We supply ventilation equipment to poultry and pig farms and need a large wall exhaust fan that closes itself off when it stops. Farms hang these fans in rows and switch them all day as the house warms and cools.

1. Volume: 2,000 fans a year, at a works cost of no more than 650 euros each, motor included.
2. Air: at least 40,000 m³/h against 25 Pa. The starters on the farms are set for 1.5 kW motors, three-phase, 230/400 V, 50 Hz.
3. Wall: the opening is 1,490 mm square. Screws of 5 mm go into the framing on a 1,524 mm square, seven a side, at 0, ±260, ±486 and ±710 mm from the middle.
4. Room: fans hang at 2,000 mm centres. Nothing may stand out more than 1,400 mm from the wall's outer face, or reach more than 320 mm inward from that face.
5. Mass: no more than 140 kg complete, for the wall framing and the lifting gear.
6. Stopped, the fan must shut without power and stay shut against 20 Pa of wind suction. Running, it must open by itself.
7. Nobody may reach moving parts from either side (ISO 13857). The guard inside the house must take a push of 150 N in its middle.
8. Surroundings: damp air with dust and ammonia, -20 to +40 °C, and full sun outside. Ten years of service.
9. Service: one person with hand tools changes the drive's wearing parts with the fan in the wall. Nothing should need adjusting between yearly services.
10. Making: we are a plastics and sheet-metal shop. Our moulding press takes parts up to 1.8 × 0.6 × 0.6 m, and there is money for one large moulding tool. Assembly is by hand.

**Design reasoning**

**Filling the hole in the wall**

40,000 m³/h is 11.1 m³/s. A 1,250 mm propeller has 1.23 m² of swept area, so the air would pass at 9.0 m/s and carry 0.6 × 9.0² = 49 Pa away with it. A barrel of 1,471 mm bore still fits the 1,490 mm opening. It has 1.70 m², so the speed is 6.5 m/s and the loss 25 Pa. I fill the opening. The propeller is 1,448 mm across, which leaves a tip gap of 11.5 mm. That leaks more than a tight gap would, but a barrel bolted together from moulded pieces won't be truly round.

A cone on the outlet recovers part of the remaining loss. It widens by 8.6° a side to 1,785 mm inside, or 2.50 m². There the air leaves at 4.4 m/s and takes only 12 Pa with it. The gain is at best 13 Pa × 11.1 m³/s, about 145 W out of a 1.5 kW motor.

**Turning 1.4 m of propeller slowly**

A stock four-pole motor runs at 1,420 rpm. Directly coupled, the tips would move at 108 m/s. A twelve-pole motor would be slow enough, but it is heavy and made to order, and the cost aim rules it out. A V-belt from a 90 mm to a 270 mm pulley gives 473 rpm and 36 m/s at the tip. The fan shaft then carries 1,500 W / 49.5 rad/s = 30 N·m, and the belt pulls 30 / 0.135 = 222 N. A bought spring tensioner presses an idler on the belt. It takes up 65 mm of belt as it wears, and swung back it gives 31 mm of slack for a change, so nobody has to adjust anything.

The drive sits on the inlet side, because the doors need the space downstream. Two upright rails of 40 × 3 mm square tube cross the mouth and bolt to raised pads in its corners. Two identical 3 mm galvanised brackets span the rails. One carries the pillow blocks, the other the motor. Their feet lie flat on the same rail faces, and that squares both shafts. The shaft is 25 mm C45. The propeller weighs about 18 kg and hangs some 112 mm past its bearing: 20 N·m on 1,534 mm³ is 13 MPa. The belt bends the other end about as much, and the torque adds 10 MPa of shear. C45 bears some 280 MPa in rotating bending, which leaves ample room for the grub screws' dents.

Each of the three blades is 2 mm galvanised sheet, rolled to a 400 mm radius. It lies on an arm of a 6 mm S355 spider. The arm is bent to a V along its whole length, because flat plate of that thickness would flap. Four bolts hold each blade, the outermost 480 mm along the arm.

**Doors that shut themselves**

A single flap hung from the top would swing out 1.9 m from the wall, past the 1,400 mm limit. A louvre of ten slats needs twenty pivots and a linkage in dust and ammonia. Two half-disc doors on upright 8 mm stainless rods need four bushes, and their weight doesn't work for or against closing. Open, they stand back to back, 64 mm across, behind a 74 mm strut that also covers the gap between them when shut. Their tips then reach 1,144 mm from the flange, so the cone runs on to 1,305 mm, to house them and to carry a grill of mesh far enough beyond. A sprung wire cable in the middle plane stops them at 90° and holds up the bottom of the soft cone.

A spring pulls each door with about 10 N shut and 22 N open. Open, its line still passes 36 mm on the closing side of the hinge, which gives 0.8 N·m. Three ferrite magnets of 4 N each hold the door shut. With the spring they give 7.1 N·m, and each pascal on the door gives 0.88 m² × 0.30 m = 0.26 N·m, so it lets go at about 27 Pa.

**One big tool**

Folded sheet steel can't easily make a mouth that runs from square to round, and its cut edges would rust. I mould the housing in glass-filled phenolic (bakelite). A half would be 1,575 × 788 mm, too wide for the press. A quarter is about 1,550 × 270 × 495 mm, and four identical quarters come out of one tool. The wall is 4.5 mm, with hoop ribs drafted 3°. Seven M8 bolts close each diagonal joint. All quarters have the same pads and holes, so some stay empty.

A moulded cone would need a second large tool. Instead I cut four flat panels from 2.5 mm black polypropylene by laser and wrap them cold round the barrel. The bending strain is 2.5 / (2 × 761) = 0.16 %. The doors are thermoformed ASA, which stands weather and needs only a light tool.

At these volumes the rails are bent tube, and most brackets are cut by laser and folded. Only the catches (12,000 a year) and the blades (6,000) earn press tools. The fan pulley is sand cast; the motor pulley, shaft and hub are turned. Grill and inlet guard are welded wire, zinc coated. Motor, bearings, belt, tensioner, magnets, bushes, mesh and fasteners are bought.

**Putting it together**

The quarters are bolted up first, then strut, pivot plates and doors. Each catch is pushed against its magnet before its bolts are tightened. The propeller is balanced by itself, with washers under the outer blade nuts. Rails, brackets, shaft, motor, belt and propeller are joined on the bench, and this whole drive goes in from the inlet side. Cone, cable and grill follow, then the supply cord, and the guard last. Four nuts release the guard, and the cord passes outside it, so a belt change needs no unwiring.

**Check against the brief**

- Cost: not costed, so the 650 euros isn't shown; parts and labour must be added up before release. The stock motor, the single large tool, the repeated bracket and the flat cone panels serve it.
- Air: I estimate 45,000 m³/h at 25 Pa for 1.3 kW at the shaft. To be tested. The 1.5 kW, 230/400 V motor suits the farms' starters.
- Wall: met. The flange is 1,575 mm square and carries the 28 holes; the guard, at 1,482 mm, passes the opening.
- Room: met. 1,816 mm over the outermost bolt ends (2,000 allowed), 1,310 mm outward (1,400), 285 mm inward (320).
- Mass: met, 126 kg by calculation against 140.
- Shutting: 27 Pa against the 20 asked, by calculation, with the magnets touching their catches. Any gap lowers it, so it is to be tested. There is no gasket, and a little air leaks round the rims and at the strut. To open the doors the fan has an estimated 90 Pa, three times what they need; that is to be tested too.
- Reach: met by the dimensions at rest, not yet shown under a push. The inlet mesh has 23 mm openings, which ask for 120 mm. A basket 10 mm smaller on every side would leave 114 mm over the motor pulley and 117 mm at the shaft's end; this one leaves 124 mm and 127 mm. The grill is the same mesh, 125 mm beyond the open doors' tips, with a gap of 14 mm round its rim. A wire spiral with 48 mm gaps would ask for 850 mm. The distance takes some 80 mm of the cone's length, and the mesh costs about 2 Pa more than a spiral would, or some 1,000 m³/h. How far a hand can pull the soft cone off the mesh's rim is to be tested. So is how far either mesh gives when pushed: if less than 120 mm is left, the basket must be larger on that side or the grill further out.
- Push of 150 N: to be tested. A quarter of it on a 10 mm spoke, 728 mm from its bolt, gives 278 MPa against 355 MPa yield, without counting help from the mesh. The same 27 N·m would put 870 MPa on an M8 guard bolt and bend it, so the guard bolts are M10, class 8.8: on 62 mm³ that is 440 MPa against 640 MPa yield.
- Ten years in ammonia and sun: missed by the blades until the vibration below is cured. The rest is to be tested, above all the polypropylene and the cut edges of galvanised sheet. Plain polypropylene turns brittle near 0 °C, so the cone needs a cold-tough grade, tried at -20 °C.
- Service: missed at the downstream bearing, to be tested for the rest. Belt and tensioner are within reach once the guard is off. The downstream bearing comes off only after the propeller has left the shaft, and one person may not manage that. A hanger on the rails must carry the propeller while the shaft is drawn back into the house; its shape has to be worked out and tried.
- Making: met. The quarter fits the press and takes the only large moulding tool.

Two vibration points remain. I estimate the second blade mode at 32 Hz, on four times the running speed, with about 180 MPa at the outer bolt's seat, so the first propeller must be strain gauged. Mild sheet may not bear that at a bolt hole for ten years, and a blade could fly off. A longer arm or a pressed bead must lift the mode to about 35 Hz, between four and five times running speed; its size has to be worked out. That is only about a tenth clear of either, and the 32 Hz is an estimate, so the changed propeller's modes must be measured when it is strain gauged. The drive frame sways at an estimated 350 to 400 rpm. At a fixed 473 rpm the fan only passes through this, but an inverter would have to skip 330 to 430 rpm.

To the buyer: the model that follows doesn't have the changed blades or the propeller's hanger yet. The fan can't be released until its cost has been added up, the blades are put right, the changed propeller has been measured and its hanger has been tried.

design.py (build123d, millimetres) builds the pieces and their assembly, and ends with product, the parts list, where each made piece names the folder of its shop programs. Its other words: bodies: what moves as one, the first standing still; joins: how the copies of a body hold; joints: a tree, each at 0 in the pose drawn; holds_by: the pair that keeps a setting, or hand, or load; stops: copies that meet at the end of a range; couples: gears, screws, belts and cables; springs: their two ends; cables: drawn only; order: each copy with the way it comes from, and how far; show: about six seconds of the product at work; stands: false if it is held, hung or bolted down; mounted: what a wall, door or bench holds; bends: pressed aside as the other moves; in_place: wound, tied or threaded where it sits; yearly: how many are made in a year; spec: the ratings, loads, sizes and flows of such a product. Part 1 of 2:

FILE: design.py
"""Belt-driven wall exhaust fan, 57 in: fiberglass housing, butterfly damper, discharge cone and grill."""
from functools import cache
from math import acos, asin, atan2, cos, degrees, radians, sin, sqrt, tan

from build123d import *

# Fan coordinates: X to the right, Y up, Z downstream from the wall flange's outer face. Angles run from the top, anticlockwise.
AXIS_HEIGHT = 908.15
QUARTERS = (0, 90, 180, 270)
M8_HOLE, M6_HOLE, M10_HOLE, WASHER_T = 9, 6.6, 11, 1.6

# Cone
CONE_ANGLE, CONE_R, CONE_Z, CONE_LENGTH = 8.6, 761, 435, 880  # half angle; inside radius and place of the small end; slant length
CONE_T = 2.5  # gauge
SEAT_PLAY = 0.1  # between curved faces that bolts draw together
SEAM = -22.5  # angle of the first seam
TABS, TAB_GAP, TAB_CORNER = 11, 2, 8  # fingers of one seam, from each panel in turn
TAB_REACH, BOLTED_TAB_REACH, BOLTED_TABS = 30, 46, (2, 6, 10)
TAB_PITCH = CONE_LENGTH / TABS
TAB_RAMP, SEAM_BOLT = 0.9, 2.3  # degrees from the seam: where a finger leaves its panel, and the row of bolts
NOTCH_W, NOTCH_DEEP, NOTCH_CORNER = 32, 62, 6  # round the housing's lips
CONE_SCREWS, CONE_SCREW_Z = (-32.5, 0, 32.5), 472

# Housing
FLANGE_HALF, FLANGE_CORNER = 787.5, 1096  # a 62 in square, cut off on its diagonals
BARREL_R = 740
WALL, FLARE_WALL = 4.5, 5.5
BELL_Z, STEP_Z, END_Z = 170, 399, 490
SEAT_Z, STEP_DRAFT = 404, 1.5  # the step that the doors shut against
WALL_HOLES, WALL_HOLE_Y, WALL_HOLE = (-710, -486, -260, 0, 260, 486, 710), 762, 6
RIB_H, RIB_T, RIB_DRAFT = 17, 3, 3  # drafted for the mould
HOOP_RIBS, LONG_RIBS = (86, 165, 244, 323), (-260, 0, 260)
FIRST_HOOP_DROP = 100  # the first hoop rib follows the bell, on a flatter arc
PAD_Z, PAD_OUT, PAD_HALF, PAD_CORNER, PAD_EDGE, PAD_DRAFT = 99, 881, 158, 66, 25, 20
PAD_HOLES = ((510, 632), (487, 609))
LIP_T = 5
LIP_EDGE = ((FLANGE_CORNER, 27), (955, 34), (886, 58), (868, 126), (784, 130), (776, 366), (791, 376), (799, 483), (776, END_Z))  # radius, Z
LIP_ROUNDS = (4, 150, 10, 42, 8, 3, 3, 6)
LIP_BOLTS = ((1047, 15), (944, 25), (859, 92), (765, 136), (761, 229), (760, 340), (783, 456))
STRUT_L = 1469.4
FLAT_IN, FLAT_OUT, FLAT_W = STRUT_L / 2, 740.5, 90  # flat seats for strut and catches
BRACKET_Z, BRACKET_BOLTS = 385, (-20, 20)
PIVOT_IN, PIVOT_OUT, PIVOT_BOLTS = 748.5, 761, (-41, 41)  # flat seats for pivot plate and rod stop

# Damper
SHEET, BEND_R = 2, 2  # of the small brackets
HINGE_X, HINGE_Z, ROD_D, ROD_HOLE, ROD_L = 17, 418, 8, 8.5, 1536  # the rods have 2 of end play between their stops
ROD_LEAD, PLATE_L, PLATE_W = 2, 110, 26
SPACER_D, SPACER_L = 14, 10  # leaves the door 5 to grow by in the sun
BUSH_D, BUSH_FIT, BUSH_L, BUSH_FLANGE, BUSH_T = 10, 0.1, 10, 15, 1  # the doors turn on flanged plain bushes, which come oversize to press in
DOOR_Z, DOOR_R, DOOR_H, DOOR_T, DOOR_EDGE_X = 403, 747, 26, 2.7, 6
DOOR_DRAFT, DOOR_ROUND, DOOR_CORNER, DOOR_OPEN = 3, 10, 12, 90
BUSH_Y = PIVOT_IN - SHEET - SPACER_L - BUSH_T
DOOR_FLAT = BUSH_Y + (DOOR_Z + DOOR_H - HINGE_Z - BUSH_FLANGE / 2) * tan(radians(DOOR_DRAFT))
DOOR_TIP = PIVOT_IN - 5.5  # a flat lets the door grow in the sun past the side quarter's empty pivot seat
DOOR_ARCS, DOOR_SPOKES = (257, 437, 617), ((0, 40), (45, 132), (-45, 132))  # radii; angle and inner end
DOOR_RIB_W, DOOR_RIB_H, DOOR_RIB_END, DOOR_RIB_FLANK = 62, 21, 716, 45
DOOR_CREST, DOOR_MITRE, DOOR_FOOT = 12, 15, 11  # the ribs' edges are rounded for the hot sheet
DOOR_EYE_X, DOOR_EYE_Y = 389, 45
MAGNET_R, MAGNET_ANGLES, MAGNET_D, MAGNET_T, MAGNET_HOLE = 724, (-45, 0, 45), 14, 4, 3.4
STRIKE_Z = DOOR_Z - MAGNET_T  # the ferrite magnets lie on their catches: a door lets go by 30 Pa, a third of the fan's pressure
STRUT_Z = 400
CATCH_W, CATCH_FOOT, CATCH_LEG, CATCHES = 64, 28, 18, (45, 90, 135, 225, 270, 315)  # behind the doors
STRUT_W, STRUT_DEEP, STRUT_TAB, STRUT_TAB_W, STRUT_SHORT, STRUT_EYE_Z = 74, 28, 28, 62, 32, 382  # channel section
EYE_WIRE, EYE_R, EYE_RISE, EYE_L = 5, 7.5, 16, 25  # the door springs' eye bolts
DOOR_SPRING_D, DOOR_SPRING_WIRE, DOOR_SPRING_FREE = 12, 1.4, 260
CLIP_W, CLIP_FOOT, CLIP_TAB, CLIP_ANGLE, CLIP_HOLE, CLIP_HOLE_AT = 20, 22, 16, 65, 6, 9
CABLE_D, CABLE_EYE_R, CABLE_SLEEVE, CABLE_FOOT_Z = 2.4, 5, 12, 1208
CABLE_SPRING_D, CABLE_SPRING_WIRE, CABLE_SPRING_L, CABLE_SPRING_FREE = 12, 1.6, 150, 120

# Grill
GRILL_Z, GRILL_BOLT_Z, GRILL_RING_R, GRILL_WIRE = 1271, 1287, 870, 3.5  # the mesh lies 120 beyond the open doors' tips
GRILL_MESH_R, GRILL_MESH_TURN = 873, 22.5  # turned so that no wire lies along a spoke
SPOKE_D, SPOKE_BEND, SPOKE_TIP, SPOKE_EYE = 5, 7.5, 13, 7
MESH_SINK = 0.2  # a rod sinks into the mesh that it is welded to

# Drive
RAIL, RAIL_WALL, RAIL_CORNER, RAIL_X, RAIL_BEND, RAIL_END = 40, 3, 6, 125, 120, 14
RAIL_Z = PAD_Z - WALL - RAIL / 2
RAIL_RISE = PAD_HOLES[0][1] - PAD_HOLES[0][0]  # the ends run at 45 degrees
RAIL_HOLES, RAIL_FACE = (108, 178), RAIL_Z - RAIL / 2  # the drive brackets are bolted flat on this face, which squares both shafts
SLEEVE_D, SLEEVE_WALL, SLEEVE_HOLE = 16, 2.5, 16.5
SHELF_T, SHELF_HALF, SHELF_FROM, SHELF_TO, SHELF_SKIRT = 3, 104, -85, 195, 40
SHELF_FOOT, SHELF_DEEP, SHELF_HEEL, SHELF_RELIEF = 52, 161, 0, 42  # the foot's edges under the top; Z of the gusset's heel and of the relief
BLOCK_H, BLOCK_BOLTS, BLOCK_FOOT, BLOCK_Z = 36.5, (-52.5, 52.5), 15, (-60, 170)  # pillow block UCP205
SHELF_HOLES = tuple(BLOCK_H - y for y in RAIL_HOLES)  # below the shelf's top
MOTOR_H, MOTOR_SHAFT, MOTOR_FOOT, MOTOR_Z, MOTOR_FOOT_HOLES = 90, 24, 11, -95, [(x, z) for x in (-70, 70) for z in (56, 181)]  # IEC 90L B3
MOTOR_SHELF = sum(RAIL_HOLES) - BLOCK_H
MOTOR_Y = MOTOR_SHELF + MOTOR_H
SHAFT_D, SHAFT_FIT, SHAFT_FROM, CHAMFER = 25, 0.025, -150, 1
KEY_W, KEY_H, KEY_L, KEY_SINK, KEYWAY_RISE = 8, 7, 32, 4, 3.3  # DIN 6885
MOTOR_KEYWAY = 8.07  # the pulley slides over the motor's key: DIN 6885, the middle of 8 D10
BELT_Z, BELT_W, BELT_H, BELT_TOP = -116, 11, 8, 3.3  # section A: width at the datum line, height, top over that line
FAN_PULLEY, MOTOR_PULLEY, PULLEY_W, GROOVE_DEEP = 270, 90, 20, 12  # datum diameters: 3 to 1
GROOVE_ANGLE = {FAN_PULLEY: 38, MOTOR_PULLEY: 34}  # ISO 4183
BOSS_D, BOSS_FROM, BOSS_TO, SET_SCREW_Z = 50, -28, 12, -19
RIM_R, WEB_T, WINDOWS, WINDOW_R, WINDOW_D, CAST_DRAFT, CAST_FILLET = 120, 7, 5, 73, 62, 3, 3
TENSIONER_AT, TENSIONER_Z, TENSIONER_ARM, TENSIONER_PEG, IDLER_D = (-148, 90), -58, 170, 22, 120
ARM_ANGLE, ARM_SWING = 63.5, (-19, 23)  # on a new belt; to its stops it takes up 65 of belt, or gives 31 to change it
IDLER_AT = Vector(TENSIONER_AT) + Vector(TENSIONER_ARM, 0).rotate(Axis.Z, ARM_ANGLE)
MOUNT_DROP, MOUNT_Z, MOUNT_EDGE, MOUNT_LEG = 25, -30, 18, 82  # the tensioner's bracket spans both drive brackets
PROP_D, PROP_Z, BLADES = 1448, 282, (0, 120, 240)
HUB_D, HUB_L, HUB_BOLT_R, TAP_DEEP, SPIGOT_D, SPIGOT_L = 80, 45, 31, 22, 38, 5.5
SPIDER_T, SPIDER_BEND, SPIDER_IN, SPIDER_HOLE, ROOT_PITCH = 6, 14, 52, 38.4, 32
ARM_FROM, ARM_TO, ARM_W, ARM_TIP_W, ARM_CORNER = 16, 500, 75, 48, 12  # the flange that a blade lies on
RIB_TIP_W, RIB_APEX, RIB_RELIEF = 22, 21, 9  # the flat rib along it, and the round between two arms
BLADE_T, BLADE_CAMBER, BLADE_SKEW, BLADE_CORNER = 2, 400, 12, 25
BLADE_PLAN = ((100, 5), (400, 110), (130, -130), (400, -155), (100, -135))  # leading edge, tip's two sides, trailing edge
BLADE_BOLTS = ((125, -26), (125, -56), (300, -36), (480, -28))
WEIGHT_T = 2  # washers of 6 g under the outer nuts, up to four each, trim the propeller's balance
SHAFT_TO = PROP_Z + SPIDER_T
KEY_Z = (BELT_Z + (BOSS_FROM + BOSS_TO) / 2, PROP_Z - HUB_L / 2)
CORD_D, TIES, TIE_W, TIE_T = 10, (300, 380), 4.8, 1.3  # the supply cord is tied along a rail

MESH, MESH_WIRE, BASKET, BASKET_DEEP, GUARD_WINDOW = 25, 2, 510, 258, 490  # the basket keeps 120 from pulleys and shaft
GUARD_FRAME, FRAME_CUT = 738, 150  # the corners are cut off, and the supply cord passes outside one
GUARD_ROD, GUARD_SPOKE, GUARD_BEND, GUARD_EYE, GUARD_HUB, CAP_W, CAP_T = 6, 10, 15, 12, 15, 120, 3
ROD_LAP, SPOKE_LAP = [d / 2 + MESH_WIRE - MESH_SINK for d in (GUARD_ROD, GUARD_SPOKE)]
FRAME_Z = -WALL - GUARD_ROD / 2  # the frame bears on the flange, inside the wall's opening
APRON_Z = FRAME_Z - ROD_LAP
HOOP_Z = (APRON_Z - ROD_LAP, APRON_Z - BASKET_DEEP)
FACE_Z = HOOP_Z[1] - ROD_LAP
FOOT_Z, GUARD_Z = APRON_Z - SPOKE_LAP, FACE_Z - SPOKE_LAP
STUD_X, STUD_L, STUD_WASHER_T = 450, 140, 3
STUD_AT = Vector(STUD_X, STUD_X + RAIL_RISE)

UP, DOWN = (Align.CENTER, Align.CENTER, Align.MIN), (Align.CENTER, Align.CENTER, Align.MAX)
FLIP = Rot(180, 0, 0)


def radial(angle, r, z, side=0):
    """A place on the barrel: x downstream, y clockwise, z outward."""
    return Rot(0, 0, angle) * Plane((side, r, z), x_dir=(0, 0, 1), z_dir=(0, 1, 0)).location


def cone_r(z):
    return CONE_R + (z - CONE_Z) * tan(radians(CONE_ANGLE))


def on_cone(angle, z, out=0):
    """A place on the cone's inside face, or out from it: x along the slant, z square to the sheet."""
    return radial(angle, cone_r(z), z) * Rot(0, -CONE_ANGLE, 0) * Pos(0, 0, out)


def point(place, x=0, y=0, z=0):
    return (place * Pos(x, y, z)).position


def bent_strip(points, thickness, radius, width):
    """Sheet along a middle line (x, z), centred on y."""
    with BuildPart() as strip:
        with BuildSketch(Plane.XZ):
            with BuildLine():
                FilletPolyline(*points, radius=radius + thickness / 2)
            trace(line_width=thickness)
        extrude(amount=width / 2, both=True)
    return strip.part


def bent_wire(path, d):
    with BuildPart() as wire:
        with BuildSketch(Plane(path @ 0, z_dir=path % 0)):
            Circle(d / 2)
        sweep(path=path)
    return wire.part


def drilled(blank, holes):
    """holes: the mouth (z out of the work), diameter, depth."""
    with BuildPart() as piece:
        add(blank)
        add([mouth * Pos(0, 0, -depth) * Solid.make_cylinder(d / 2, depth + 1) for mouth, d, depth in holes], mode=Mode.SUBTRACT)
    return piece.part


# ---------------------------------------------------------------- housing
def bell(r, z0):
    """The bell mouth of one quarter, filled: square at z0, round at BELL_Z, along a quarter ellipse."""
    with BuildPart() as mouth:
        for turn in (8, 16, 26, 38, 51, 64, 77, 90):
            square = (1 - sin(radians(turn))) / (1 - sin(radians(8)))
            z = BELL_Z - (BELL_Z - z0) * cos(radians(turn)) / cos(radians(8))
            corner, crown = r * (square + (1 - square) / sqrt(2)), r * (square + (1 - square) * sqrt(2))
            with BuildSketch(Plane.XY.offset(z)):
                with BuildLine():
                    Bezier((corner, corner), (0, crown), (-corner, corner), weights=(1, 1 / sqrt(2), 1))
                    Polyline((-corner, corner), (0, 0), (corner, corner))
                make_face()
        loft()
    return mouth.part


def quarter_turn(outline, drop=0):
    """A (radius, Z) outline turned through the quarter, about an axis that may lie lower."""
    with BuildPart() as ring:
        with BuildSketch(Plane.YZ):
            Polygon(*[(r + drop, z) for r, z in outline], align=None)
        revolve(axis=Axis.Z, revolution_arc=90)
    return Pos(0, -drop) * Rot(0, 0, -45) * ring.part


def pads(inset):
    """The raised corner pads that carry the rails."""
    side = inset / cos(radians(PAD_DRAFT)) - WALL * tan(radians(PAD_DRAFT))
    with BuildPart() as pad:
        with BuildSketch(Plane.XY.offset(-WALL)):
            with Locations((0, PAD_OUT / 2)):
                RectangleRounded(2 * (PAD_HALF - side), PAD_OUT - 2 * side, PAD_CORNER - side)
        extrude(amount=PAD_Z + WALL - inset, taper=PAD_DRAFT)
        fillet(pad.edges().group_by(Axis.Z)[-1], PAD_EDGE - inset)
    return [Rot(0, 0, angle) * pad.part for angle in (-45, 45)]


def flare_r(z, inset=0):
    return cone_r(z) - (SEAT_PLAY + inset) / cos(radians(CONE_ANGLE))


def quarter_wedge():
    with BuildPart() as wedge:
        with BuildSketch(Plane.XY.offset(-WALL)):
            Polygon((0, 0), (FLANGE_HALF, FLANGE_HALF), (-FLANGE_HALF, FLANGE_HALF), align=None)
        extrude(amount=END_Z + WALL)
    return wedge.part


@cache
def housing_outside():
    """The quarter's outer form, filled."""
    with BuildPart() as long_ribs:
        add(bell(BARREL_R + RIB_H, 0))
        add(quarter_turn([(0, BELL_Z), (BARREL_R + RIB_H, BELL_Z), (BARREL_R + RIB_H, HINGE_Z), (0, HINGE_Z)]))
        with BuildSketch():
            with Locations(*[(x, BARREL_R + RIB_H + 1) for x in LONG_RIBS]):
                Polygon((-RIB_T / 2, 0), (-RIB_T, -100), (RIB_T, -100), (RIB_T / 2, 0), align=None)
        extrude(amount=END_Z, mode=Mode.INTERSECT)
    with BuildPart() as lip:
        with BuildSketch(Plane.YZ):
            with BuildLine():
                FilletPolyline((FLANGE_CORNER, -WALL), *LIP_EDGE, radius=LIP_ROUNDS)
                Polyline(LIP_EDGE[-1], (BARREL_R / 2, END_Z), (BARREL_R / 2, -WALL), (FLANGE_CORNER, -WALL))
            make_face()
        extrude(amount=LIP_T, both=True)
    with BuildPart() as body:
        add(bell(BARREL_R, 0))
        add(quarter_turn([(0, BELL_Z), (BARREL_R, BELL_Z), (BARREL_R, STEP_Z - STEP_DRAFT), (flare_r(STEP_Z), STEP_Z), (flare_r(END_Z), END_Z), (0, END_Z)]))
        add(pads(0))
        with BuildSketch(Rot(0, 0, 45) * Plane.XY):  # wall flange
            Rectangle(2 * FLANGE_CORNER, 2 * FLANGE_CORNER)
        extrude(amount=-WALL)
        for z in HOOP_RIBS:
            first = z == HOOP_RIBS[0]
            top, root = BARREL_R + RIB_H + (3 if first else -1), RIB_T / 2 + 60 * tan(radians(RIB_DRAFT))
            add(quarter_turn([(top, z - RIB_T / 2), (top, z + RIB_T / 2), (top - 60, z + root), (top - 60, z - root)], FIRST_HOOP_DROP * first))
        add(long_ribs.part)
        with Locations(radial(0, FLAT_OUT, STEP_Z / 2)):  # flat along the middle
            Box(STEP_Z + 2, FLAT_W, WALL, align=DOWN)
        with Locations(*[radial(a, FLAT_OUT, BRACKET_Z) for a in (-45, 45)]):  # seats of the catches' nuts
            Box(CATCH_FOOT, CATCH_W, WALL, align=DOWN)
        with BuildSketch(Plane(radial(0, PIVOT_IN, HINGE_Z))):  # seat of the rod stop
            RectangleRounded(PLATE_W + 4, PLATE_L + 6, 5)
        extrude(amount=PIVOT_OUT - PIVOT_IN, taper=10)
        add([Rot(0, 0, a) * lip.part for a in (-45, 45)])
        add(quarter_wedge(), mode=Mode.INTERSECT)
    return body.part


@cache
def housing_inside():
    """The air's way through the quarter."""
    bore = BARREL_R - WALL
    with BuildPart() as room:
        add(bell(bore, -WALL))
        add(quarter_turn([(0, BELL_Z), (bore, BELL_Z), (bore, SEAT_Z - STEP_DRAFT), (flare_r(SEAT_Z, FLARE_WALL), SEAT_Z), (flare_r(END_Z, FLARE_WALL), END_Z), (0, END_Z)]))
        add(pads(WALL))
        with Locations(*[radial(a, FLAT_IN, BRACKET_Z) for a in (-45, 0, 45)]):  # seats of strut and catches
            Box(2 * (STRUT_Z - BRACKET_Z), FLAT_W, WALL, align=UP, mode=Mode.SUBTRACT)
        with BuildSketch(Plane(radial(0, PIVOT_OUT, HINGE_Z) * FLIP)):  # seat of the pivot plate
            RectangleRounded(PLATE_W + 5, PLATE_L + 6, 5)
        extrude(amount=PIVOT_OUT - PIVOT_IN, taper=10, mode=Mode.SUBTRACT)
        add(quarter_wedge(), mode=Mode.INTERSECT)
    return room.part


def on_lip(angle, r, z, side):
    """On the free face of a lip: side 1 faces clockwise."""
    return radial(angle, r, z) * Rot(-90 * side, 0, 0) * Pos(0, 0, LIP_T)


FLARE_HOLES = [on_cone(a, CONE_SCREW_Z, -SEAT_PLAY - FLARE_WALL) * FLIP for a in CONE_SCREWS]
COUNTERSINK = 13.5  # for ISO 10642 M6
HOUSING_HOLES = [
    *[(Pos(x, WALL_HOLE_Y), WALL_HOLE, WALL + 1) for x in WALL_HOLES],
    *[(Pos(s * x, y, PAD_Z), M8_HOLE, WALL + 1) for s in (-1, 1) for x, y in PAD_HOLES],
    *[(on_lip(45 * s, r, z, s), M8_HOLE, LIP_T + 1) for s in (-1, 1) for r, z in LIP_BOLTS],
    *[(radial(a, FLAT_OUT, BRACKET_Z, s), M8_HOLE, 8) for s in BRACKET_BOLTS for a in (0, 45 if s > 0 else -45)],
    *[(radial(0, PIVOT_OUT, HINGE_Z, x), M8_HOLE, 13) for x in (-HINGE_X, HINGE_X, *PIVOT_BOLTS)],
]


def make_housing_quarter():
    with BuildPart() as quarter:
        add(housing_outside())
        add(housing_inside(), mode=Mode.SUBTRACT)
        with Locations(*FLARE_HOLES):
            CounterSinkHole(M6_HOLE / 2, COUNTERSINK / 2, FLARE_WALL + 1, 90)
    return drilled(quarter.part, HOUSING_HOLES)


# ---------------------------------------------------------------- cone and grill
TAB_LIFT = CONE_T + SEAT_PLAY
TAB_AT = [(k + 0.5) * TAB_PITCH for k in range(TABS)]
SEAM_BOLT_Z = [CONE_Z + TAB_AT[k] * cos(radians(CONE_ANGLE)) for k in BOLTED_TABS]
CONE_HOLES = [
    *[(a, CONE_SCREW_Z, M6_HOLE) for a in (0, CONE_SCREWS[2], 90 + CONE_SCREWS[0])],
    *[(a, GRILL_BOLT_Z, M8_HOLE) for a in (0, 45)],
    (0, CABLE_FOOT_Z, M8_HOLE),  # used in the bottom panel only
    *[(a - SEAM_BOLT, z, M8_HOLE) for a in (SEAM, SEAM + 90) for z in SEAM_BOLT_Z],
]


def cone_section(angle, lift=0):
    with BuildSketch(Plane(on_cone(angle, CONE_Z, lift) * Rot(90, 0, 0))) as section:
        Rectangle(CONE_LENGTH, CONE_T, align=Align.MIN)
    return section.sketch.face()


def cone_tabs(seam, way):
    """The fingers of one edge: they rise through the next panel's notches and lie on its outside."""
    with BuildPart() as tabs:
        loft([cone_section(seam - way * TAB_RAMP), cone_section(seam + way * TAB_RAMP, TAB_LIFT)], ruled=True)
        revolve(cone_section(seam + way * TAB_RAMP, TAB_LIFT), Axis((0, 0, 0), (0, 0, way)), 3)
        with BuildSketch(Plane(on_cone(seam, CONE_Z))):
            for k in range(way > 0, TABS, 2):
                with Locations((TAB_AT[k], 0)):
                    RectangleRounded(TAB_PITCH - TAB_GAP, 2 * (BOLTED_TAB_REACH if k in BOLTED_TABS else TAB_REACH), TAB_CORNER)
        extrude(amount=10, both=True, mode=Mode.INTERSECT)
    return tabs.part

def make_cone_panel():
    with BuildPart() as panel:
        revolve(cone_section(SEAM + TAB_RAMP), Axis.Z, 90 - 2 * TAB_RAMP)
        add([cone_tabs(SEAM, -1), cone_tabs(SEAM + 90, 1)])
        with BuildSketch(Plane(on_cone(45, CONE_Z))):
            RectangleRounded(2 * NOTCH_DEEP, NOTCH_W, NOTCH_CORNER)
        extrude(amount=10, both=True, mode=Mode.SUBTRACT)
    return drilled(panel.part, [(on_cone(a, z, 5), d, 10) for a, z, d in CONE_HOLES])


def make_grill_mesh():
    return mesh_panel(Circle(GRILL_MESH_R))


def make_ring(r, d):
    with BuildPart() as ring:
        Torus(r, d / 2)
    return ring.part

def make_grill_ring():
    return make_ring(GRILL_RING_R, GRILL_WIRE)


GRILL_SEAT = SEAT_PLAY + SHEET  # a washer lies under each eye


def grill_spoke_path():
    """A V whose ends turn along the cone and curl into eyes."""
    eyes = [(on_cone(a, GRILL_BOLT_Z, -GRILL_SEAT - SPOKE_D / 2), s * SPOKE_EYE) for a, s in ((0, -1), (45, 1))]
    back = (eyes[0][0].position.Z - GRILL_Z) / cos(radians(CONE_ANGLE))
    (start_a, knee_a), (start_b, knee_b) = [(point(eye, 0, y), point(eye, -back, y)) for eye, y in eyes]
    with BuildLine() as path:
        FilletPolyline(start_a, knee_a, (0, 0, GRILL_Z), knee_b, start_b, radius=(SPOKE_BEND, SPOKE_TIP, SPOKE_BEND))
        for eye, y in eyes:
            ThreePointArc(point(eye, 0, y), point(eye, 0, -y), point(eye, -SPOKE_EYE, 0))
    return path.wire()


def make_grill_spoke():
    return bent_wire(grill_spoke_path(), SPOKE_D)


# ---------------------------------------------------------------- damper
def door_hollow(inset, depth=DOOR_H):
    """The tray that the door's upstream (inset 0) or downstream face encloses, with its ribs pressed up into it."""
    lean = (depth - DOOR_H) * tan(radians(DOOR_DRAFT)) - inset
    flank = tan(radians(DOOR_RIB_FLANK))
    shift = (DOOR_T - inset) * tan(radians(DOOR_RIB_FLANK / 2)) - 1 / flank  # the ribs start 1 under the face
    half, high = DOOR_RIB_W / 2 - shift, DOOR_RIB_H + 1
    with BuildPart() as ribs:
        with BuildSketch(Plane.XZ):
            with Locations(*[(r, 0) for r in DOOR_ARCS]):
                Trapezoid(2 * half, high, DOOR_RIB_FLANK, align=(Align.CENTER, Align.MIN))
        revolve(axis=Axis.Z)
        with BuildSketch(Plane.XZ):  # their ends slope down before the hinge
            with Locations((DOOR_SPOKES[0][1] + shift, 0)):
                Trapezoid(2 * DOOR_R, 2 * high, DOOR_RIB_FLANK, align=Align.MIN)
        extrude(amount=DOOR_R, both=True, mode=Mode.INTERSECT)
        for angle, start in DOOR_SPOKES:
            with BuildSketch(Plane.XY.rotated((0, 0, angle))):
                with Locations(((start + DOOR_RIB_END) / 2, 0)):
                    Rectangle(DOOR_RIB_END - start - 2 * shift, 2 * half)
            extrude(amount=high, taper=90 - DOOR_RIB_FLANK)
    with BuildPart() as tray:
        with BuildSketch(Plane.XY.offset(depth)) as plan:
            Circle(DOOR_R + lean)
            with Locations((DOOR_EDGE_X - lean, 0)):
                Rectangle(DOOR_TIP - DOOR_EDGE_X + 2 * lean, 2 * (DOOR_FLAT + lean), align=(Align.MIN, Align.CENTER), mode=Mode.INTERSECT)
            fillet(plan.vertices(), DOOR_CORNER + lean)
        with BuildSketch(Plane.XY.offset(inset)):
            add(plan.sketch_local)
            offset(amount=(inset - depth) * tan(radians(DOOR_DRAFT)))
        loft(ruled=True)
        fillet(tray.edges().group_by(Axis.Z)[0], DOOR_ROUND - inset)
        add(Pos(0, 0, inset - 1) * ribs.part, mode=Mode.SUBTRACT)
        fillet([e for e in tray.edges(Select.LAST) if abs(e.bounding_box().size.Z - DOOR_RIB_H) < 0.1 and not e.is_interior], DOOR_MITRE - inset)
        fillet([e for e in tray.edges().filter_by_position(Axis.Z, inset + 5, inset + high) if e.is_interior], DOOR_CREST - DOOR_T + inset)
        floor = tray.faces().group_by(Axis.Z)[0].sort_by(SortBy.AREA)
        fillet([e for e in floor.edges() if e not in floor[-1].outer_wire().edges()], DOOR_FOOT - inset)
    return tray.part


MAGNET_AT = [Rot(0, 0, a) * Pos(MAGNET_R, 0) for a in MAGNET_ANGLES]
DOOR_HOLES = [
    *[(radial(a, DOOR_FLAT, HINGE_Z - DOOR_Z, s * HINGE_X), BUSH_D, BUSH_L) for a, s in ((0, 1), (180, -1))],
    *[(at * FLIP, MAGNET_HOLE, 5) for at in MAGNET_AT],
    *[(Pos(DOOR_EYE_X, s * DOOR_EYE_Y) * FLIP, M6_HOLE, 5) for s in (-1, 1)],  # one for each hand
]


def make_door():
    with BuildPart() as door:
        add(door_hollow(0))
        add(door_hollow(DOOR_T), mode=Mode.SUBTRACT)
    return drilled(door.part, DOOR_HOLES)


def make_strut():
    """A channel along Y with its web's outer face on z = 0, and a tab at each end."""
    x, y, z = STRUT_W / 2 - SHEET / 2, STRUT_L / 2 - SHEET / 2, -SHEET / 2
    with BuildPart() as strut:
        add(bent_strip([(-x, -STRUT_DEEP), (-x, z), (x, z), (x, -STRUT_DEEP)], SHEET, BEND_R, STRUT_L - 2 * STRUT_SHORT))
        add(Rot(0, 0, 90) * bent_strip([(-y, -STRUT_TAB), (-y, z), (y, z), (y, -STRUT_TAB)], SHEET, BEND_R, STRUT_TAB_W))
    return drilled(strut.part, [(radial(a, FLAT_IN, BRACKET_Z - STRUT_Z, s), M8_HOLE, 3) for a in (0, 180) for s in BRACKET_BOLTS]
                   + [(radial(90 * s, STRUT_W / 2, STRUT_EYE_Z - STRUT_Z, -s * DOOR_EYE_Y), M6_HOLE, 3) for s in (-1, 1)])


def make_rod_stop():
    """A flat strap over the ends of both hinge rods; it stands on the pivot plate's nuts."""
    with BuildPart() as strap:
        with BuildSketch():
            RectangleRounded(PLATE_W, PLATE_L, 3)
            with Locations(*[(0, y) for y in PIVOT_BOLTS]):
                Circle(M8_HOLE / 2, mode=Mode.SUBTRACT)
        extrude(amount=-SHEET)
    return strap.part


def make_pivot_plate():
    return drilled(make_rod_stop(), [(Pos(0, s * HINGE_X), ROD_HOLE, SHEET) for s in (-1, 1)])


def make_hinge_rod():
    with BuildPart() as rod:
        Cylinder(ROD_D / 2, ROD_L)
        chamfer(rod.edges().filter_by(GeomType.CIRCLE), ROD_LEAD)
    return rod.part


def make_catch():
    """A steel angle that a magnet pulls toward; x = 0 is that face."""
    angle = bent_strip([(-CATCH_FOOT, -SHEET / 2), (-SHEET / 2, -SHEET / 2), (-SHEET / 2, -CATCH_LEG)], SHEET, BEND_R, CATCH_W)
    return drilled(angle, [(Pos(BRACKET_Z - STRIKE_Z, y), M8_HOLE, 3) for y in BRACKET_BOLTS])


CLIP_TAB_AT = Pos(CLIP_FOOT, 0, SHEET / 2) * Rot(0, -CLIP_ANGLE, 0)


def make_cable_bracket():
    knee = point(CLIP_TAB_AT, CLIP_TAB)
    clip = bent_strip([(-CLIP_W / 2, SHEET / 2), (CLIP_FOOT, SHEET / 2), (knee.X, knee.Z)], SHEET, BEND_R, CLIP_W)
    return drilled(clip, [(Pos(0, 0, SHEET), M8_HOLE, 3), (CLIP_TAB_AT * Pos(CLIP_HOLE_AT, 0, SHEET / 2), CLIP_HOLE, 3)])


def make_spring(d, wire, length):
    with BuildPart() as spring:
        Cylinder(d / 2, length, align=UP)
        Cylinder(d / 2 - wire, length, align=UP, mode=Mode.SUBTRACT)
    return spring.part


def make_door_spring():
    return make_spring(DOOR_SPRING_D, DOOR_SPRING_WIRE, DOOR_SPRING_L)


def make_cable_spring():
    return make_spring(CABLE_SPRING_D, CABLE_SPRING_WIRE, CABLE_SPRING_L)


# ---------------------------------------------------------------- drive
def rail_path():
    x = PAD_HOLES[0][0] + RAIL_END / sqrt(2)
    half = [(RAIL_X, RAIL_X + RAIL_RISE), (x, x + RAIL_RISE)]
    with BuildLine() as path:
        FilletPolyline(*[(x, -y) for x, y in half[::-1]], *half, radius=RAIL_BEND)
    return path.wire()


RAIL_BOLTS = [(Pos(x, s * y, -RAIL / 2) * FLIP, d) for s in (-1, 1) for x, y, d in (  # the side that a sleeve goes in at, and the bolt's hole
    *[(x, y, M8_HOLE) for x, y in PAD_HOLES], (STUD_AT.X, STUD_AT.Y, M10_HOLE), *[(RAIL_X, y, M10_HOLE) for y in RAIL_HOLES])]
RAIL_DRILLING = [hole for mouth, d in RAIL_BOLTS for hole in ((mouth, d, RAIL + 1), (mouth, SLEEVE_HOLE, 2 * RAIL_WALL))]


def make_rail_sleeve():
    """Keeps a bolt from crushing the tube."""
    with BuildPart() as sleeve:
        Cylinder(SLEEVE_D / 2, RAIL - RAIL_WALL, align=DOWN)
        Hole(SLEEVE_D / 2 - SLEEVE_WALL)
    return sleeve.part


def make_rail():
    path = rail_path()
    with BuildPart() as rail:
        with BuildSketch(Plane(path @ 0, x_dir=(0, 0, 1), z_dir=path % 0)):
            RectangleRounded(RAIL, RAIL, RAIL_CORNER)
            RectangleRounded(RAIL - 2 * RAIL_WALL, RAIL - 2 * RAIL_WALL, RAIL_CORNER - RAIL_WALL, mode=Mode.SUBTRACT)
        sweep(path=path)
    return drilled(rail.part, RAIL_DRILLING)


SHELF_KNEE = RAIL_FACE - 2 * SHELF_T  # where a foot's bend starts
SHELF_TOP_HOLES = [(x, z, M10_HOLE) for x in BLOCK_BOLTS for z in BLOCK_Z] + [(x, MOTOR_Z + z, M8_HOLE) for x, z in MOTOR_FOOT_HOLES]


def shelf_side():
    """A skirt in (y, z): deep where it carries the foot."""
    with BuildSketch() as side:
        Polygon((0, SHELF_FROM), (0, SHELF_TO), (-SHELF_SKIRT, SHELF_TO), (-SHELF_SKIRT, SHELF_KNEE), (-SHELF_DEEP, SHELF_KNEE),
                (-SHELF_DEEP, SHELF_HEEL), (-SHELF_SKIRT, SHELF_FROM), align=None)
        with Locations((-(SHELF_SKIRT + SHELF_FOOT) / 2, SHELF_KNEE)):
            SlotCenterToCenter(2 * (SHELF_KNEE - SHELF_RELIEF), SHELF_FOOT - SHELF_SKIRT, rotation=90, mode=Mode.SUBTRACT)
        with Locations((-MOUNT_DROP, MOUNT_Z)):
            Circle(M10_HOLE / 2, mode=Mode.SUBTRACT)
    return side.sketch


def make_drive_bracket():
    """A shelf between the rails, its top on y = 0, with a foot on each: one carries the bearings, the other the motor."""
    x, y, z = SHELF_HALF - SHELF_T / 2, -SHELF_T / 2, RAIL_FACE - SHELF_T / 2
    with BuildPart() as shelf:
        add(Rot(-90, 0, 0) * bent_strip([(-x, -SHELF_DEEP), (-x, y), (x, y), (x, -SHELF_DEEP)], SHELF_T, SHELF_T, 2 * SHELF_TO))
        extrude(Plane.YZ * shelf_side(), RAIL_X, both=True, mode=Mode.INTERSECT)
        with Locations((0, -(SHELF_FOOT + SHELF_DEEP) / 2)):
            add([bent_strip([(s * x, SHELF_RELIEF), (s * x, z), (s * (RAIL_X + RAIL / 2), z)], SHELF_T, SHELF_T, SHELF_DEEP - SHELF_FOOT) for s in (-1, 1)])
    return drilled(shelf.part, [(radial(0, 0, z, x), d, 4) for x, z, d in SHELF_TOP_HOLES]
                   + [(Pos(s * RAIL_X, y, RAIL_FACE), M10_HOLE, 4) for s in (-1, 1) for y in SHELF_HOLES])


MOUNT_BOLTS = (-BLOCK_H - MOUNT_DROP, MOTOR_SHELF - MOUNT_DROP)
MOUNT_Y, MOUNT_L = sum(MOUNT_BOLTS) / 2, MOUNT_BOLTS[1] - MOUNT_BOLTS[0] + 2 * MOUNT_EDGE
MOUNT_HOLES = [(*TENSIONER_AT, M10_HOLE), (TENSIONER_AT[0], TENSIONER_AT[1] + TENSIONER_PEG, M6_HOLE)]  # the peg takes the spring's torque


def make_tensioner_bracket():
    x, z = -SHELF_HALF - SHELF_T / 2, TENSIONER_Z + SHELF_T / 2
    angle = Pos(0, MOUNT_Y) * bent_strip([(x, MOUNT_Z + MOUNT_EDGE), (x, z), (-SHELF_HALF - MOUNT_LEG, z)], SHELF_T, SHELF_T, MOUNT_L)
    return drilled(angle, [(radial(-90, -SHELF_HALF, MOUNT_Z, -y), M10_HOLE, 4) for y in MOUNT_BOLTS] + [(Pos(x, y, TENSIONER_Z) * FLIP, d, 4) for x, y, d in MOUNT_HOLES])


def tapped(mouths):
    """Blind M8 threads."""
    return [(mouth, d, deep) for mouth in mouths for d, deep in ((8, TAP_DEEP), (6.8, TAP_DEEP + 5))]


def make_shaft():
    with BuildPart() as shaft:
        with Locations((0, 0, SHAFT_FROM)):
            Cylinder((SHAFT_D - SHAFT_FIT) / 2, SHAFT_TO - SHAFT_FROM, align=UP)
        chamfer(shaft.edges().filter_by(GeomType.CIRCLE), CHAMFER)
        with BuildSketch(*[Plane(radial(0, SHAFT_D / 2 - KEY_SINK, z)) for z in KEY_Z]):
            SlotOverall(KEY_L, KEY_W)
        extrude(amount=KEY_H, mode=Mode.SUBTRACT)
    return drilled(shaft.part, tapped([Pos(0, 0, SHAFT_TO)]))


def keyed(blank, bore, screw_z, width=KEY_W):
    """Bore, keyway, and an M8 thread for the set screw over the key."""
    with BuildPart() as hub:
        add(blank)
        with BuildSketch():
            Circle(bore / 2)
            Rectangle(width, bore / 2 + KEYWAY_RISE, align=(Align.CENTER, Align.MIN))
        extrude(amount=2 * HUB_L, both=True, mode=Mode.SUBTRACT)
        with Locations(radial(0, 0, screw_z)):
            Cylinder(4, HUB_D, align=UP, mode=Mode.SUBTRACT)
    return hub.part


def belt_half_width(depth, datum=MOTOR_PULLEY):
    return BELT_W / 2 + (BELT_TOP - depth) * tan(radians(GROOVE_ANGLE[datum] / 2))


def grooved(blank, datum):
    top = datum / 2 + BELT_TOP
    with BuildPart() as pulley:
        add(blank)
        with BuildSketch(Plane.XZ):
            Polygon(*[(top - depth, s * belt_half_width(depth, datum)) for depth, s in ((-1, -1), (-1, 1), (GROOVE_DEEP, 1), (GROOVE_DEEP, -1))], align=None)
        revolve(axis=Axis.Z, mode=Mode.SUBTRACT)
    return pulley.part


def make_motor_pulley():
    with BuildPart() as blank:
        Cylinder(MOTOR_PULLEY / 2 + BELT_TOP, PULLEY_W)
        with Locations((0, 0, BOSS_FROM)):
            Cylinder(BOSS_D / 2, BOSS_TO - BOSS_FROM, align=UP)
    return keyed(grooved(blank.part, MOTOR_PULLEY), MOTOR_SHAFT, SET_SCREW_Z, MOTOR_KEYWAY)


def fan_pulley_blank(stock=0):
    """Rim, web with windows and boss; as cast, the turned faces carry stock and draft."""
    lean = tan(radians(CAST_DRAFT))
    rim, side, boss = FAN_PULLEY / 2 + BELT_TOP + stock, PULLEY_W / 2 + stock, BOSS_D / 2
    inner = [(RIM_R + side * lean, side), (RIM_R + WEB_T / 2 * lean, WEB_T / 2), (boss + 3, WEB_T / 2)]
    far = [(boss + 3 - (BOSS_TO + stock - WEB_T / 2) * lean, BOSS_TO + stock), (0, BOSS_TO + stock)]
    near = [(boss + 3 - (side - WEB_T / 2) * lean, -side), (boss + 3 + (BOSS_FROM - stock + WEB_T / 2) * lean, BOSS_FROM - stock)] if stock else \
        [(boss + 3 - (side - WEB_T / 2) * lean, -side), (boss, -side), (boss, BOSS_FROM)]
    edge = rim - side * lean * bool(stock)
    with BuildPart() as wheel:
        with BuildSketch(Plane.XZ) as section:
            Polygon((0, BOSS_FROM - stock), *near[::-1], *[(r, -z) for r, z in inner[::-1]], (edge, -side), (rim, 0), (edge, side), *inner, *far, align=None)
            fillet([v for v in section.vertices() if abs(abs(v.Y) - WEB_T / 2) < 1e-6], CAST_FILLET)
        revolve(axis=Axis.Z)
        with BuildSketch():
            with PolarLocations(WINDOW_R, WINDOWS):
                Circle(WINDOW_D / 2)
        extrude(amount=WEB_T / 2, both=True, taper=-CAST_DRAFT, mode=Mode.SUBTRACT)
    return wheel.part


def make_fan_pulley():
    return keyed(grooved(fan_pulley_blank(), FAN_PULLEY), SHAFT_D, SET_SCREW_Z)


HUB_BOLTS = [Rot(0, 0, a + 90) * Pos(HUB_BOLT_R, 0) for a in BLADES]
HUB_KEY = 60  # the keyway lies between two bolts


def make_hub():
    """Its spigot centres the spider."""
    with BuildPart() as hub:
        Cylinder(HUB_D / 2, HUB_L, align=DOWN)
        chamfer(hub.edges().filter_by(GeomType.CIRCLE), CHAMFER)
        Cylinder(SPIGOT_D / 2, SPIGOT_L, align=UP)
    return drilled(keyed(hub.part, SHAFT_D, -HUB_L / 2), tapped([Rot(0, 0, HUB_KEY) * at for at in HUB_BOLTS]))


def make_hub_cap():
    """Bolted to both hub and shaft end: it stops the propeller either way along the shaft."""
    with BuildPart() as cap:
        with BuildSketch():
            Circle(HUB_D / 2 + SPIDER_T / 2)
            with Locations(Pos(), *HUB_BOLTS):
                Circle(M8_HOLE / 2, mode=Mode.SUBTRACT)
        extrude(amount=SPIDER_T)
    return cap.part


ARM = Pos(0, -SPIDER_IN, SPIDER_T + SPIDER_BEND) * Rot(-ROOT_PITCH, 0, 0) * Pos(0, 0, -SPIDER_BEND - SPIDER_T)  # a flange's upstream face, which the blade lies on


def spider_centre():
    """The flat middle and its three ribs."""
    rib = [(ARM_FROM, -RIB_APEX), (ARM_FROM, -SPIDER_IN), (ARM_TO, -SPIDER_IN), (ARM_TO, RIB_TIP_W - SPIDER_IN)]
    with BuildSketch() as centre:
        Polygon(*[Vector(corner).rotate(Axis.Z, a) for a in BLADES for corner in rib], align=None)
        corners = centre.vertices().sort_by_distance((0, 0, 0))
        fillet(corners[:3] + corners[6:9], RIB_RELIEF)
        Circle(SPIDER_HOLE / 2, mode=Mode.SUBTRACT)
        with Locations(*HUB_BOLTS):
            Circle(M8_HOLE / 2, mode=Mode.SUBTRACT)
    return centre.sketch


def spider_flange():
    with BuildSketch() as flange:
        Polygon((ARM_FROM, 0), (BLADE_BOLTS[1][0] - 2 * ARM_CORNER, -ARM_W), (ARM_TO, -ARM_TIP_W), (ARM_TO, 0), align=None)
        fillet(flange.vertices().sort_by(Axis.Y)[:2], ARM_CORNER)
        with Locations(*BLADE_BOLTS):
            Circle(M8_HOLE / 2, mode=Mode.SUBTRACT)
    return flange.sketch


def make_spider():
    """The propeller's centre. Each arm is bent to the blades' root angle along its whole length, which makes it a stiff V."""
    with BuildPart() as arm:
        extrude(ARM * spider_flange(), SPIDER_T)
        with BuildSketch(Plane.XZ.offset(SPIDER_IN)):
            with Locations((ARM_FROM, 0)):
                Rectangle(ARM_TO - ARM_FROM, SPIDER_T, align=Align.MIN)
        revolve(axis=Axis((0, -SPIDER_IN, SPIDER_T + SPIDER_BEND), (-1, 0, 0)), revolution_arc=ROOT_PITCH)
    with BuildPart() as spider:
        extrude(spider_centre(), SPIDER_T)
        with PolarLocations(0, len(BLADES)):
            add(arm.part)
    return spider.part


CAMBER = ARM * Pos(ARM_TO, 0, -BLADE_T) * Rot(0, 0, -BLADE_SKEW)  # the roll starts on this place's x axis; its skew twists the blade

@cache
def blade_skin():
    """The blade's upstream face: flat along the arm, rolled toward the leading edge from root to tip."""
    root_lead, lead, tip, trail, root_trail = BLADE_PLAN
    with BuildPart() as plan:
        with BuildSketch() as outline:
            with BuildLine():
                ends = [(sqrt((PROP_D / 2) ** 2 - y * y), y) for y in tip]
                ThreePointArc(root_lead, lead, ends[0])
                ThreePointArc(ends[0], (PROP_D / 2, 0), ends[1])
                ThreePointArc(ends[1], trail, root_trail)
                Line(root_trail, root_lead)
            make_face()
            fillet(outline.vertices(), BLADE_CORNER)
        extrude(amount=PROP_D, both=True)
    with BuildLine(Plane.YZ) as camber:
        Line((-PROP_D / 4, 0), (0, 0))
        CenterArc((0, BLADE_CAMBER), BLADE_CAMBER, -90, 60)
    sheets = [CAMBER * Pos(-PROP_D / 2, 0) * Face.extrude(edge, (PROP_D, 0, 0)) for edge in camber.edges()]
    return [sheet.intersect(plan.part).face() for sheet in sheets]


def make_blade():
    with BuildPart() as blade:
        for face in blade_skin():
            thicken(face, BLADE_T, normal_override=(0, 0, 1))
    return drilled(blade.part, [(ARM * Pos(x, y), M8_HOLE, 3) for x, y in BLADE_BOLTS])

# ---------------------------------------------------------------- inlet guard
def guard_spoke_path():
    """Across the basket's face, down its side and out along the apron to an eye."""
    leg = (BASKET + SPOKE_LAP) * STUD_AT.length / STUD_AT.Y
    reach = STUD_AT.length - leg
    eye = Pos(STUD_AT.length, 0, FOOT_Z) * Rot(0, 0, -degrees(asin(GUARD_EYE / reach)))  # the foot runs into the eye on a tangent
    with BuildLine() as path:
        FilletPolyline((GUARD_HUB, 0, GUARD_Z), (leg, 0, GUARD_Z), (leg, 0, FOOT_Z), point(eye, 0, -GUARD_EYE), radius=GUARD_BEND)
        ThreePointArc(point(eye, 0, -GUARD_EYE), point(eye, GUARD_EYE), point(eye * Rot(0, 0, -10), -GUARD_EYE))
    return path.wire()


def make_guard_spoke():
    return bent_wire(guard_spoke_path(), GUARD_SPOKE)


def make_guard_cap():
    with BuildPart() as cap:
        with BuildSketch():
            RegularPolygon(CAP_W / 2, 8, major_radius=False)
            fillet(vertices(), 10)
        extrude(amount=-CAP_T)
    return cap.part


def loop_path(half, cut=0):
    """A square, butt welded in the middle of a side; its corners may be cut off."""
    corner = [(half - cut, -half), (half, cut - half)] if cut else [(half, -half)]
    with BuildLine() as path:
        FilletPolyline((0.1, -half), *[Vector(p).rotate(Axis.Z, a) for a in QUARTERS for p in corner], (-0.1, -half), radius=GUARD_BEND)
    return path.wire()


def guard_frame_path():
    return loop_path(GUARD_FRAME, FRAME_CUT)


def inner_hoop_path():
    return loop_path(BASKET - ROD_LAP)


def make_guard_frame():
    return bent_wire(guard_frame_path(), GUARD_ROD)


def make_inner_hoop():
    return bent_wire(inner_hoop_path(), GUARD_ROD)


def mesh_panel(outline):
    """Welded mesh cut to an outline: wires along y lie on wires along x. They are drawn square."""
    size = outline.bounding_box().size
    with BuildPart() as panel:
        for turn, width, length, side in ((0, size.X, size.Y, 1), (90, size.Y, size.X, -1)):
            with BuildSketch():
                with Locations(Rot(0, 0, turn)):
                    with GridLocations(MESH, 0, 2 * int(width / MESH / 2) + 1, 1):
                        Rectangle(MESH_WIRE, length + MESH)
                add(outline, mode=Mode.INTERSECT)
            extrude(amount=side * MESH_WIRE)
    return panel.part


def make_guard_face():
    return mesh_panel(Rectangle(2 * (BASKET - MESH_WIRE), 2 * (BASKET - MESH_WIRE)))


def make_guard_side():
    return mesh_panel(Rectangle(BASKET_DEEP, 2 * (BASKET - MESH_WIRE)))


def make_guard_apron():
    with BuildSketch() as outline:
        Rectangle(2 * GUARD_FRAME + MESH_WIRE, 2 * GUARD_FRAME + MESH_WIRE)
        chamfer(outline.vertices(), FRAME_CUT)
        Rectangle(2 * GUARD_WINDOW, 2 * GUARD_WINDOW, mode=Mode.SUBTRACT)
        with GridLocations(2 * STUD_AT.X, 2 * MESH * round(STUD_AT.Y / MESH), 2, 2):  # room for the washers
            Rectangle(2 * MESH - MESH_WIRE, 2 * MESH - MESH_WIRE, mode=Mode.SUBTRACT)
    return mesh_panel(outline.sketch)


# ---------------------------------------------------------------- bought parts
FLANGED = {6: (10, 6.6, 6, 14.2), 8: (13, 8.1, 8, 18), 10: (15, 9.2, 10, 22)}  # DIN 6921 and 6923: flats, head, nut, flange
FLATS = {3: 5.5, 6: 10, 8: 13, 10: 16}


def hexagon(flats, height, flange=0):
    with BuildPart() as head:
        with BuildSketch():
            RegularPolygon(flats / 2, 6, major_radius=False)
        extrude(amount=height)
        if flange:
            Cylinder(flange / 2, height / 5, align=UP)
    return head.part


def with_shank(head, d, length):
    with BuildPart() as screw:
        add(head)
        Cylinder(d / 2, length, align=DOWN)
    return screw.part


def make_flange_bolt(d, length):
    return with_shank(hexagon(FLANGED[d][0], FLANGED[d][1], FLANGED[d][3]), d, length)


def make_flange_nut(d):
    return drilled(hexagon(FLANGED[d][0], FLANGED[d][2], FLANGED[d][3]), [(FLIP, d, 2 * d)])


def make_nut(d, height, collar=0):
    with BuildPart() as nut:
        add(hexagon(FLATS[d], height))
        if collar:
            Cylinder(0.45 * FLATS[d], height + collar, align=UP)
        Hole(d / 2)
    return nut.part


def make_washer(bore, d, thickness):
    return make_spring(d, (d - bore) / 2, thickness)


def make_round_head(d, length, head_d, head_h):
    with BuildPart() as head:
        Cylinder(head_d / 2, head_h, align=UP)
        chamfer(head.edges().sort_by(Axis.Z)[-1], head_h / 2)
    return with_shank(head.part, d, length)


def make_countersunk(d, length):
    with BuildPart() as head:
        Cone(d / 2, 1.12 * d, 0.62 * d, align=DOWN)
        with BuildSketch():
            RegularPolygon(d / 3, 6, major_radius=False)
        extrude(amount=-0.4 * d, mode=Mode.SUBTRACT)
        with Locations((0, 0, -d / 2)):
            Cylinder(d / 2, length - d / 2, align=DOWN)
    return head.part


def make_set_screw(d, length):
    with BuildPart() as screw:
        Cylinder(d / 2, length, align=DOWN)
        with BuildSketch():
            RegularPolygon(d / 4, 6, major_radius=False)
        extrude(amount=-d / 2, mode=Mode.SUBTRACT)
    return screw.part


def make_eye_bolt():
    """z = 0 is the face that its inner nut bears on."""
    with BuildPart() as eye:
        with Locations(Pos(0, 0, EYE_RISE) * Rot(90, 0, 0)):
            Torus(EYE_R, EYE_WIRE / 2)
        with Locations((0, 0, EYE_RISE - EYE_R - 2)):
            Cylinder(3, EYE_L, align=DOWN)
        with Locations((0, 0, EYE_RISE - EYE_R)):
            Cylinder(2, 3, align=DOWN)
    return eye.part


def make_damper_cable():
    """Wire rope with a loop and a ferrule at each end; the spring hooks into the one at z = 0."""
    eyes = (CABLE_EYE_R + CABLE_D / 2, (CABLE_TOP - CABLE_KNOT).length)
    with BuildPart() as cable:
        with Locations(*[Pos(0, 0, z) * Rot(0, 90, 0) for z in eyes]):
            Torus(CABLE_EYE_R, CABLE_D / 2)
        with Locations((0, 0, eyes[0] + CABLE_EYE_R), Pos(0, 0, eyes[1] - CABLE_EYE_R) * FLIP):
            Cylinder(CABLE_D, CABLE_SLEEVE, align=UP)
        with Locations((0, 0, sum(eyes) / 2)):
            Cylinder(CABLE_D / 2, eyes[1] - eyes[0] - 2 * CABLE_EYE_R - CABLE_SLEEVE)
    return cable.part


def make_magnet():
    with BuildPart() as magnet:
        Cylinder(MAGNET_D / 2, MAGNET_T, align=DOWN)
        CounterSinkHole(MAGNET_HOLE / 2, 3.4, MAGNET_T, 90)
    return magnet.part


def make_key():
    with BuildPart() as key:
        with BuildSketch():
            SlotOverall(KEY_L, KEY_W)
        extrude(amount=KEY_H)
    return key.part


def make_bearing_housing():
    with BuildPart() as block:
        with BuildSketch(Plane(radial(0, -BLOCK_H, 0))):
            RectangleRounded(38, 140, 11)
            with Locations(*[(0, x) for x in BLOCK_BOLTS]):
                SlotOverall(18, 13, rotation=90, mode=Mode.SUBTRACT)
        extrude(amount=BLOCK_FOOT)
        with BuildSketch():
            Circle(34.5)
            Polygon((-38, -30), (38, -30), (34.5, 0), (-34.5, 0), align=None)
            Circle(16.9, mode=Mode.SUBTRACT)
        extrude(amount=13.5, both=True)
        with Locations(radial(-40, 33, 0)):  # grease nipple
            Cylinder(3, 8, align=UP)
    return block.part


GRUBS = [radial(a, SHAFT_D / 2 + 5, -16.5) for a in (-60, 60)]


def make_bearing_ring():
    return drilled(Pos(0, 0, -21) * make_washer(SHAFT_D, 33.7, 35), [(mouth, 6, 6) for mouth in GRUBS])


def make_motor():
    """Axis on z, shaft shoulder on z = 0, feet below."""
    with BuildPart() as motor:
        for r, start, end in ((35, 1, 10), (80, 9, 25), (76, 25, 213), (87, 213, 283)):  # bearing seat, shield, stator, fan cowl
            with Locations((0, 0, start)):
                Cylinder(r, end - start, align=UP)
        with BuildSketch(Plane.XY.offset(25)):
            with PolarLocations(80, 23, -20, 230):
                Rectangle(14, 3)
        extrude(amount=188)
        with Locations(*[(s, -MOTOR_H, 118.5) for s in (-52, 52)]):
            Box(14, 46, 155, align=(Align.CENTER, Align.MIN, Align.CENTER))
        with Locations(*[(s, -MOTOR_H, 118.5) for s in (-65, 65)]):
            Box(38, MOTOR_FOOT, 155, align=(Align.CENTER, Align.MIN, Align.CENTER))
        with Locations((0, 100, 85)):  # terminal box and its gland
            Box(98, 68, 98)
        with Locations(Pos(49, 108, 85) * Rot(0, 90, 0)):
            Cylinder(11, 22, align=UP)
        Cylinder(MOTOR_SHAFT / 2 + 0.05, 200, align=UP, mode=Mode.SUBTRACT)
    return drilled(motor.part, [(radial(0, MOTOR_FOOT - MOTOR_H, z, x), 10, 12) for x, z in MOTOR_FOOT_HOLES])


def make_motor_shaft():
    with BuildPart() as shaft:
        with Locations((0, 0, -50)):
            Cylinder(MOTOR_SHAFT / 2, 249.5, align=UP)
        with Locations(radial(0, MOTOR_SHAFT / 2 - KEY_SINK, -25)):
            Box(40, KEY_W, KEY_H, align=UP)
    return shaft.part


def make_tensioner():
    """The spring case; z = 0 lies on the bracket."""
    with BuildPart() as case:
        Cylinder(35, 30, align=DOWN)
        with Locations((0, 0, -30)):
            Cylinder(10, 15.6, align=DOWN)
        with Locations((0, 0, -45.6)):
            Cylinder(14, 2, align=DOWN)
        Hole(5, 24)
        with Locations((0, TENSIONER_PEG)):
            Cylinder(3, 5, align=UP)
    return case.part


def make_tensioner_arm():
    """With the idler's axle."""
    idler = BELT_Z - TENSIONER_Z
    with BuildPart() as arm:
        with BuildSketch(Plane.XY.offset(-30.1)):
            with Locations((TENSIONER_ARM / 2, 0)):
                SlotCenterToCenter(TENSIONER_ARM, 36)
            Circle(10.05, mode=Mode.SUBTRACT)
        extrude(amount=idler + 42.6)
        with Locations((TENSIONER_ARM, 0, idler)):
            Cylinder(8.5, 25)
            with Locations((0, 0, -12.5)):
                Cylinder(12, 5, align=DOWN)
    return arm.part


def make_idler():
    return Pos(0, 0, -12) * make_washer(17.1, IDLER_D, 24)


def make_door_bush():
    with BuildPart() as bush:
        Cylinder(BUSH_FLANGE / 2, BUSH_T, align=UP)
        Cylinder((BUSH_D + BUSH_FIT) / 2, BUSH_L - BUSH_T, align=DOWN)
        Hole(ROD_D / 2 + 0.05)
    return bush.part
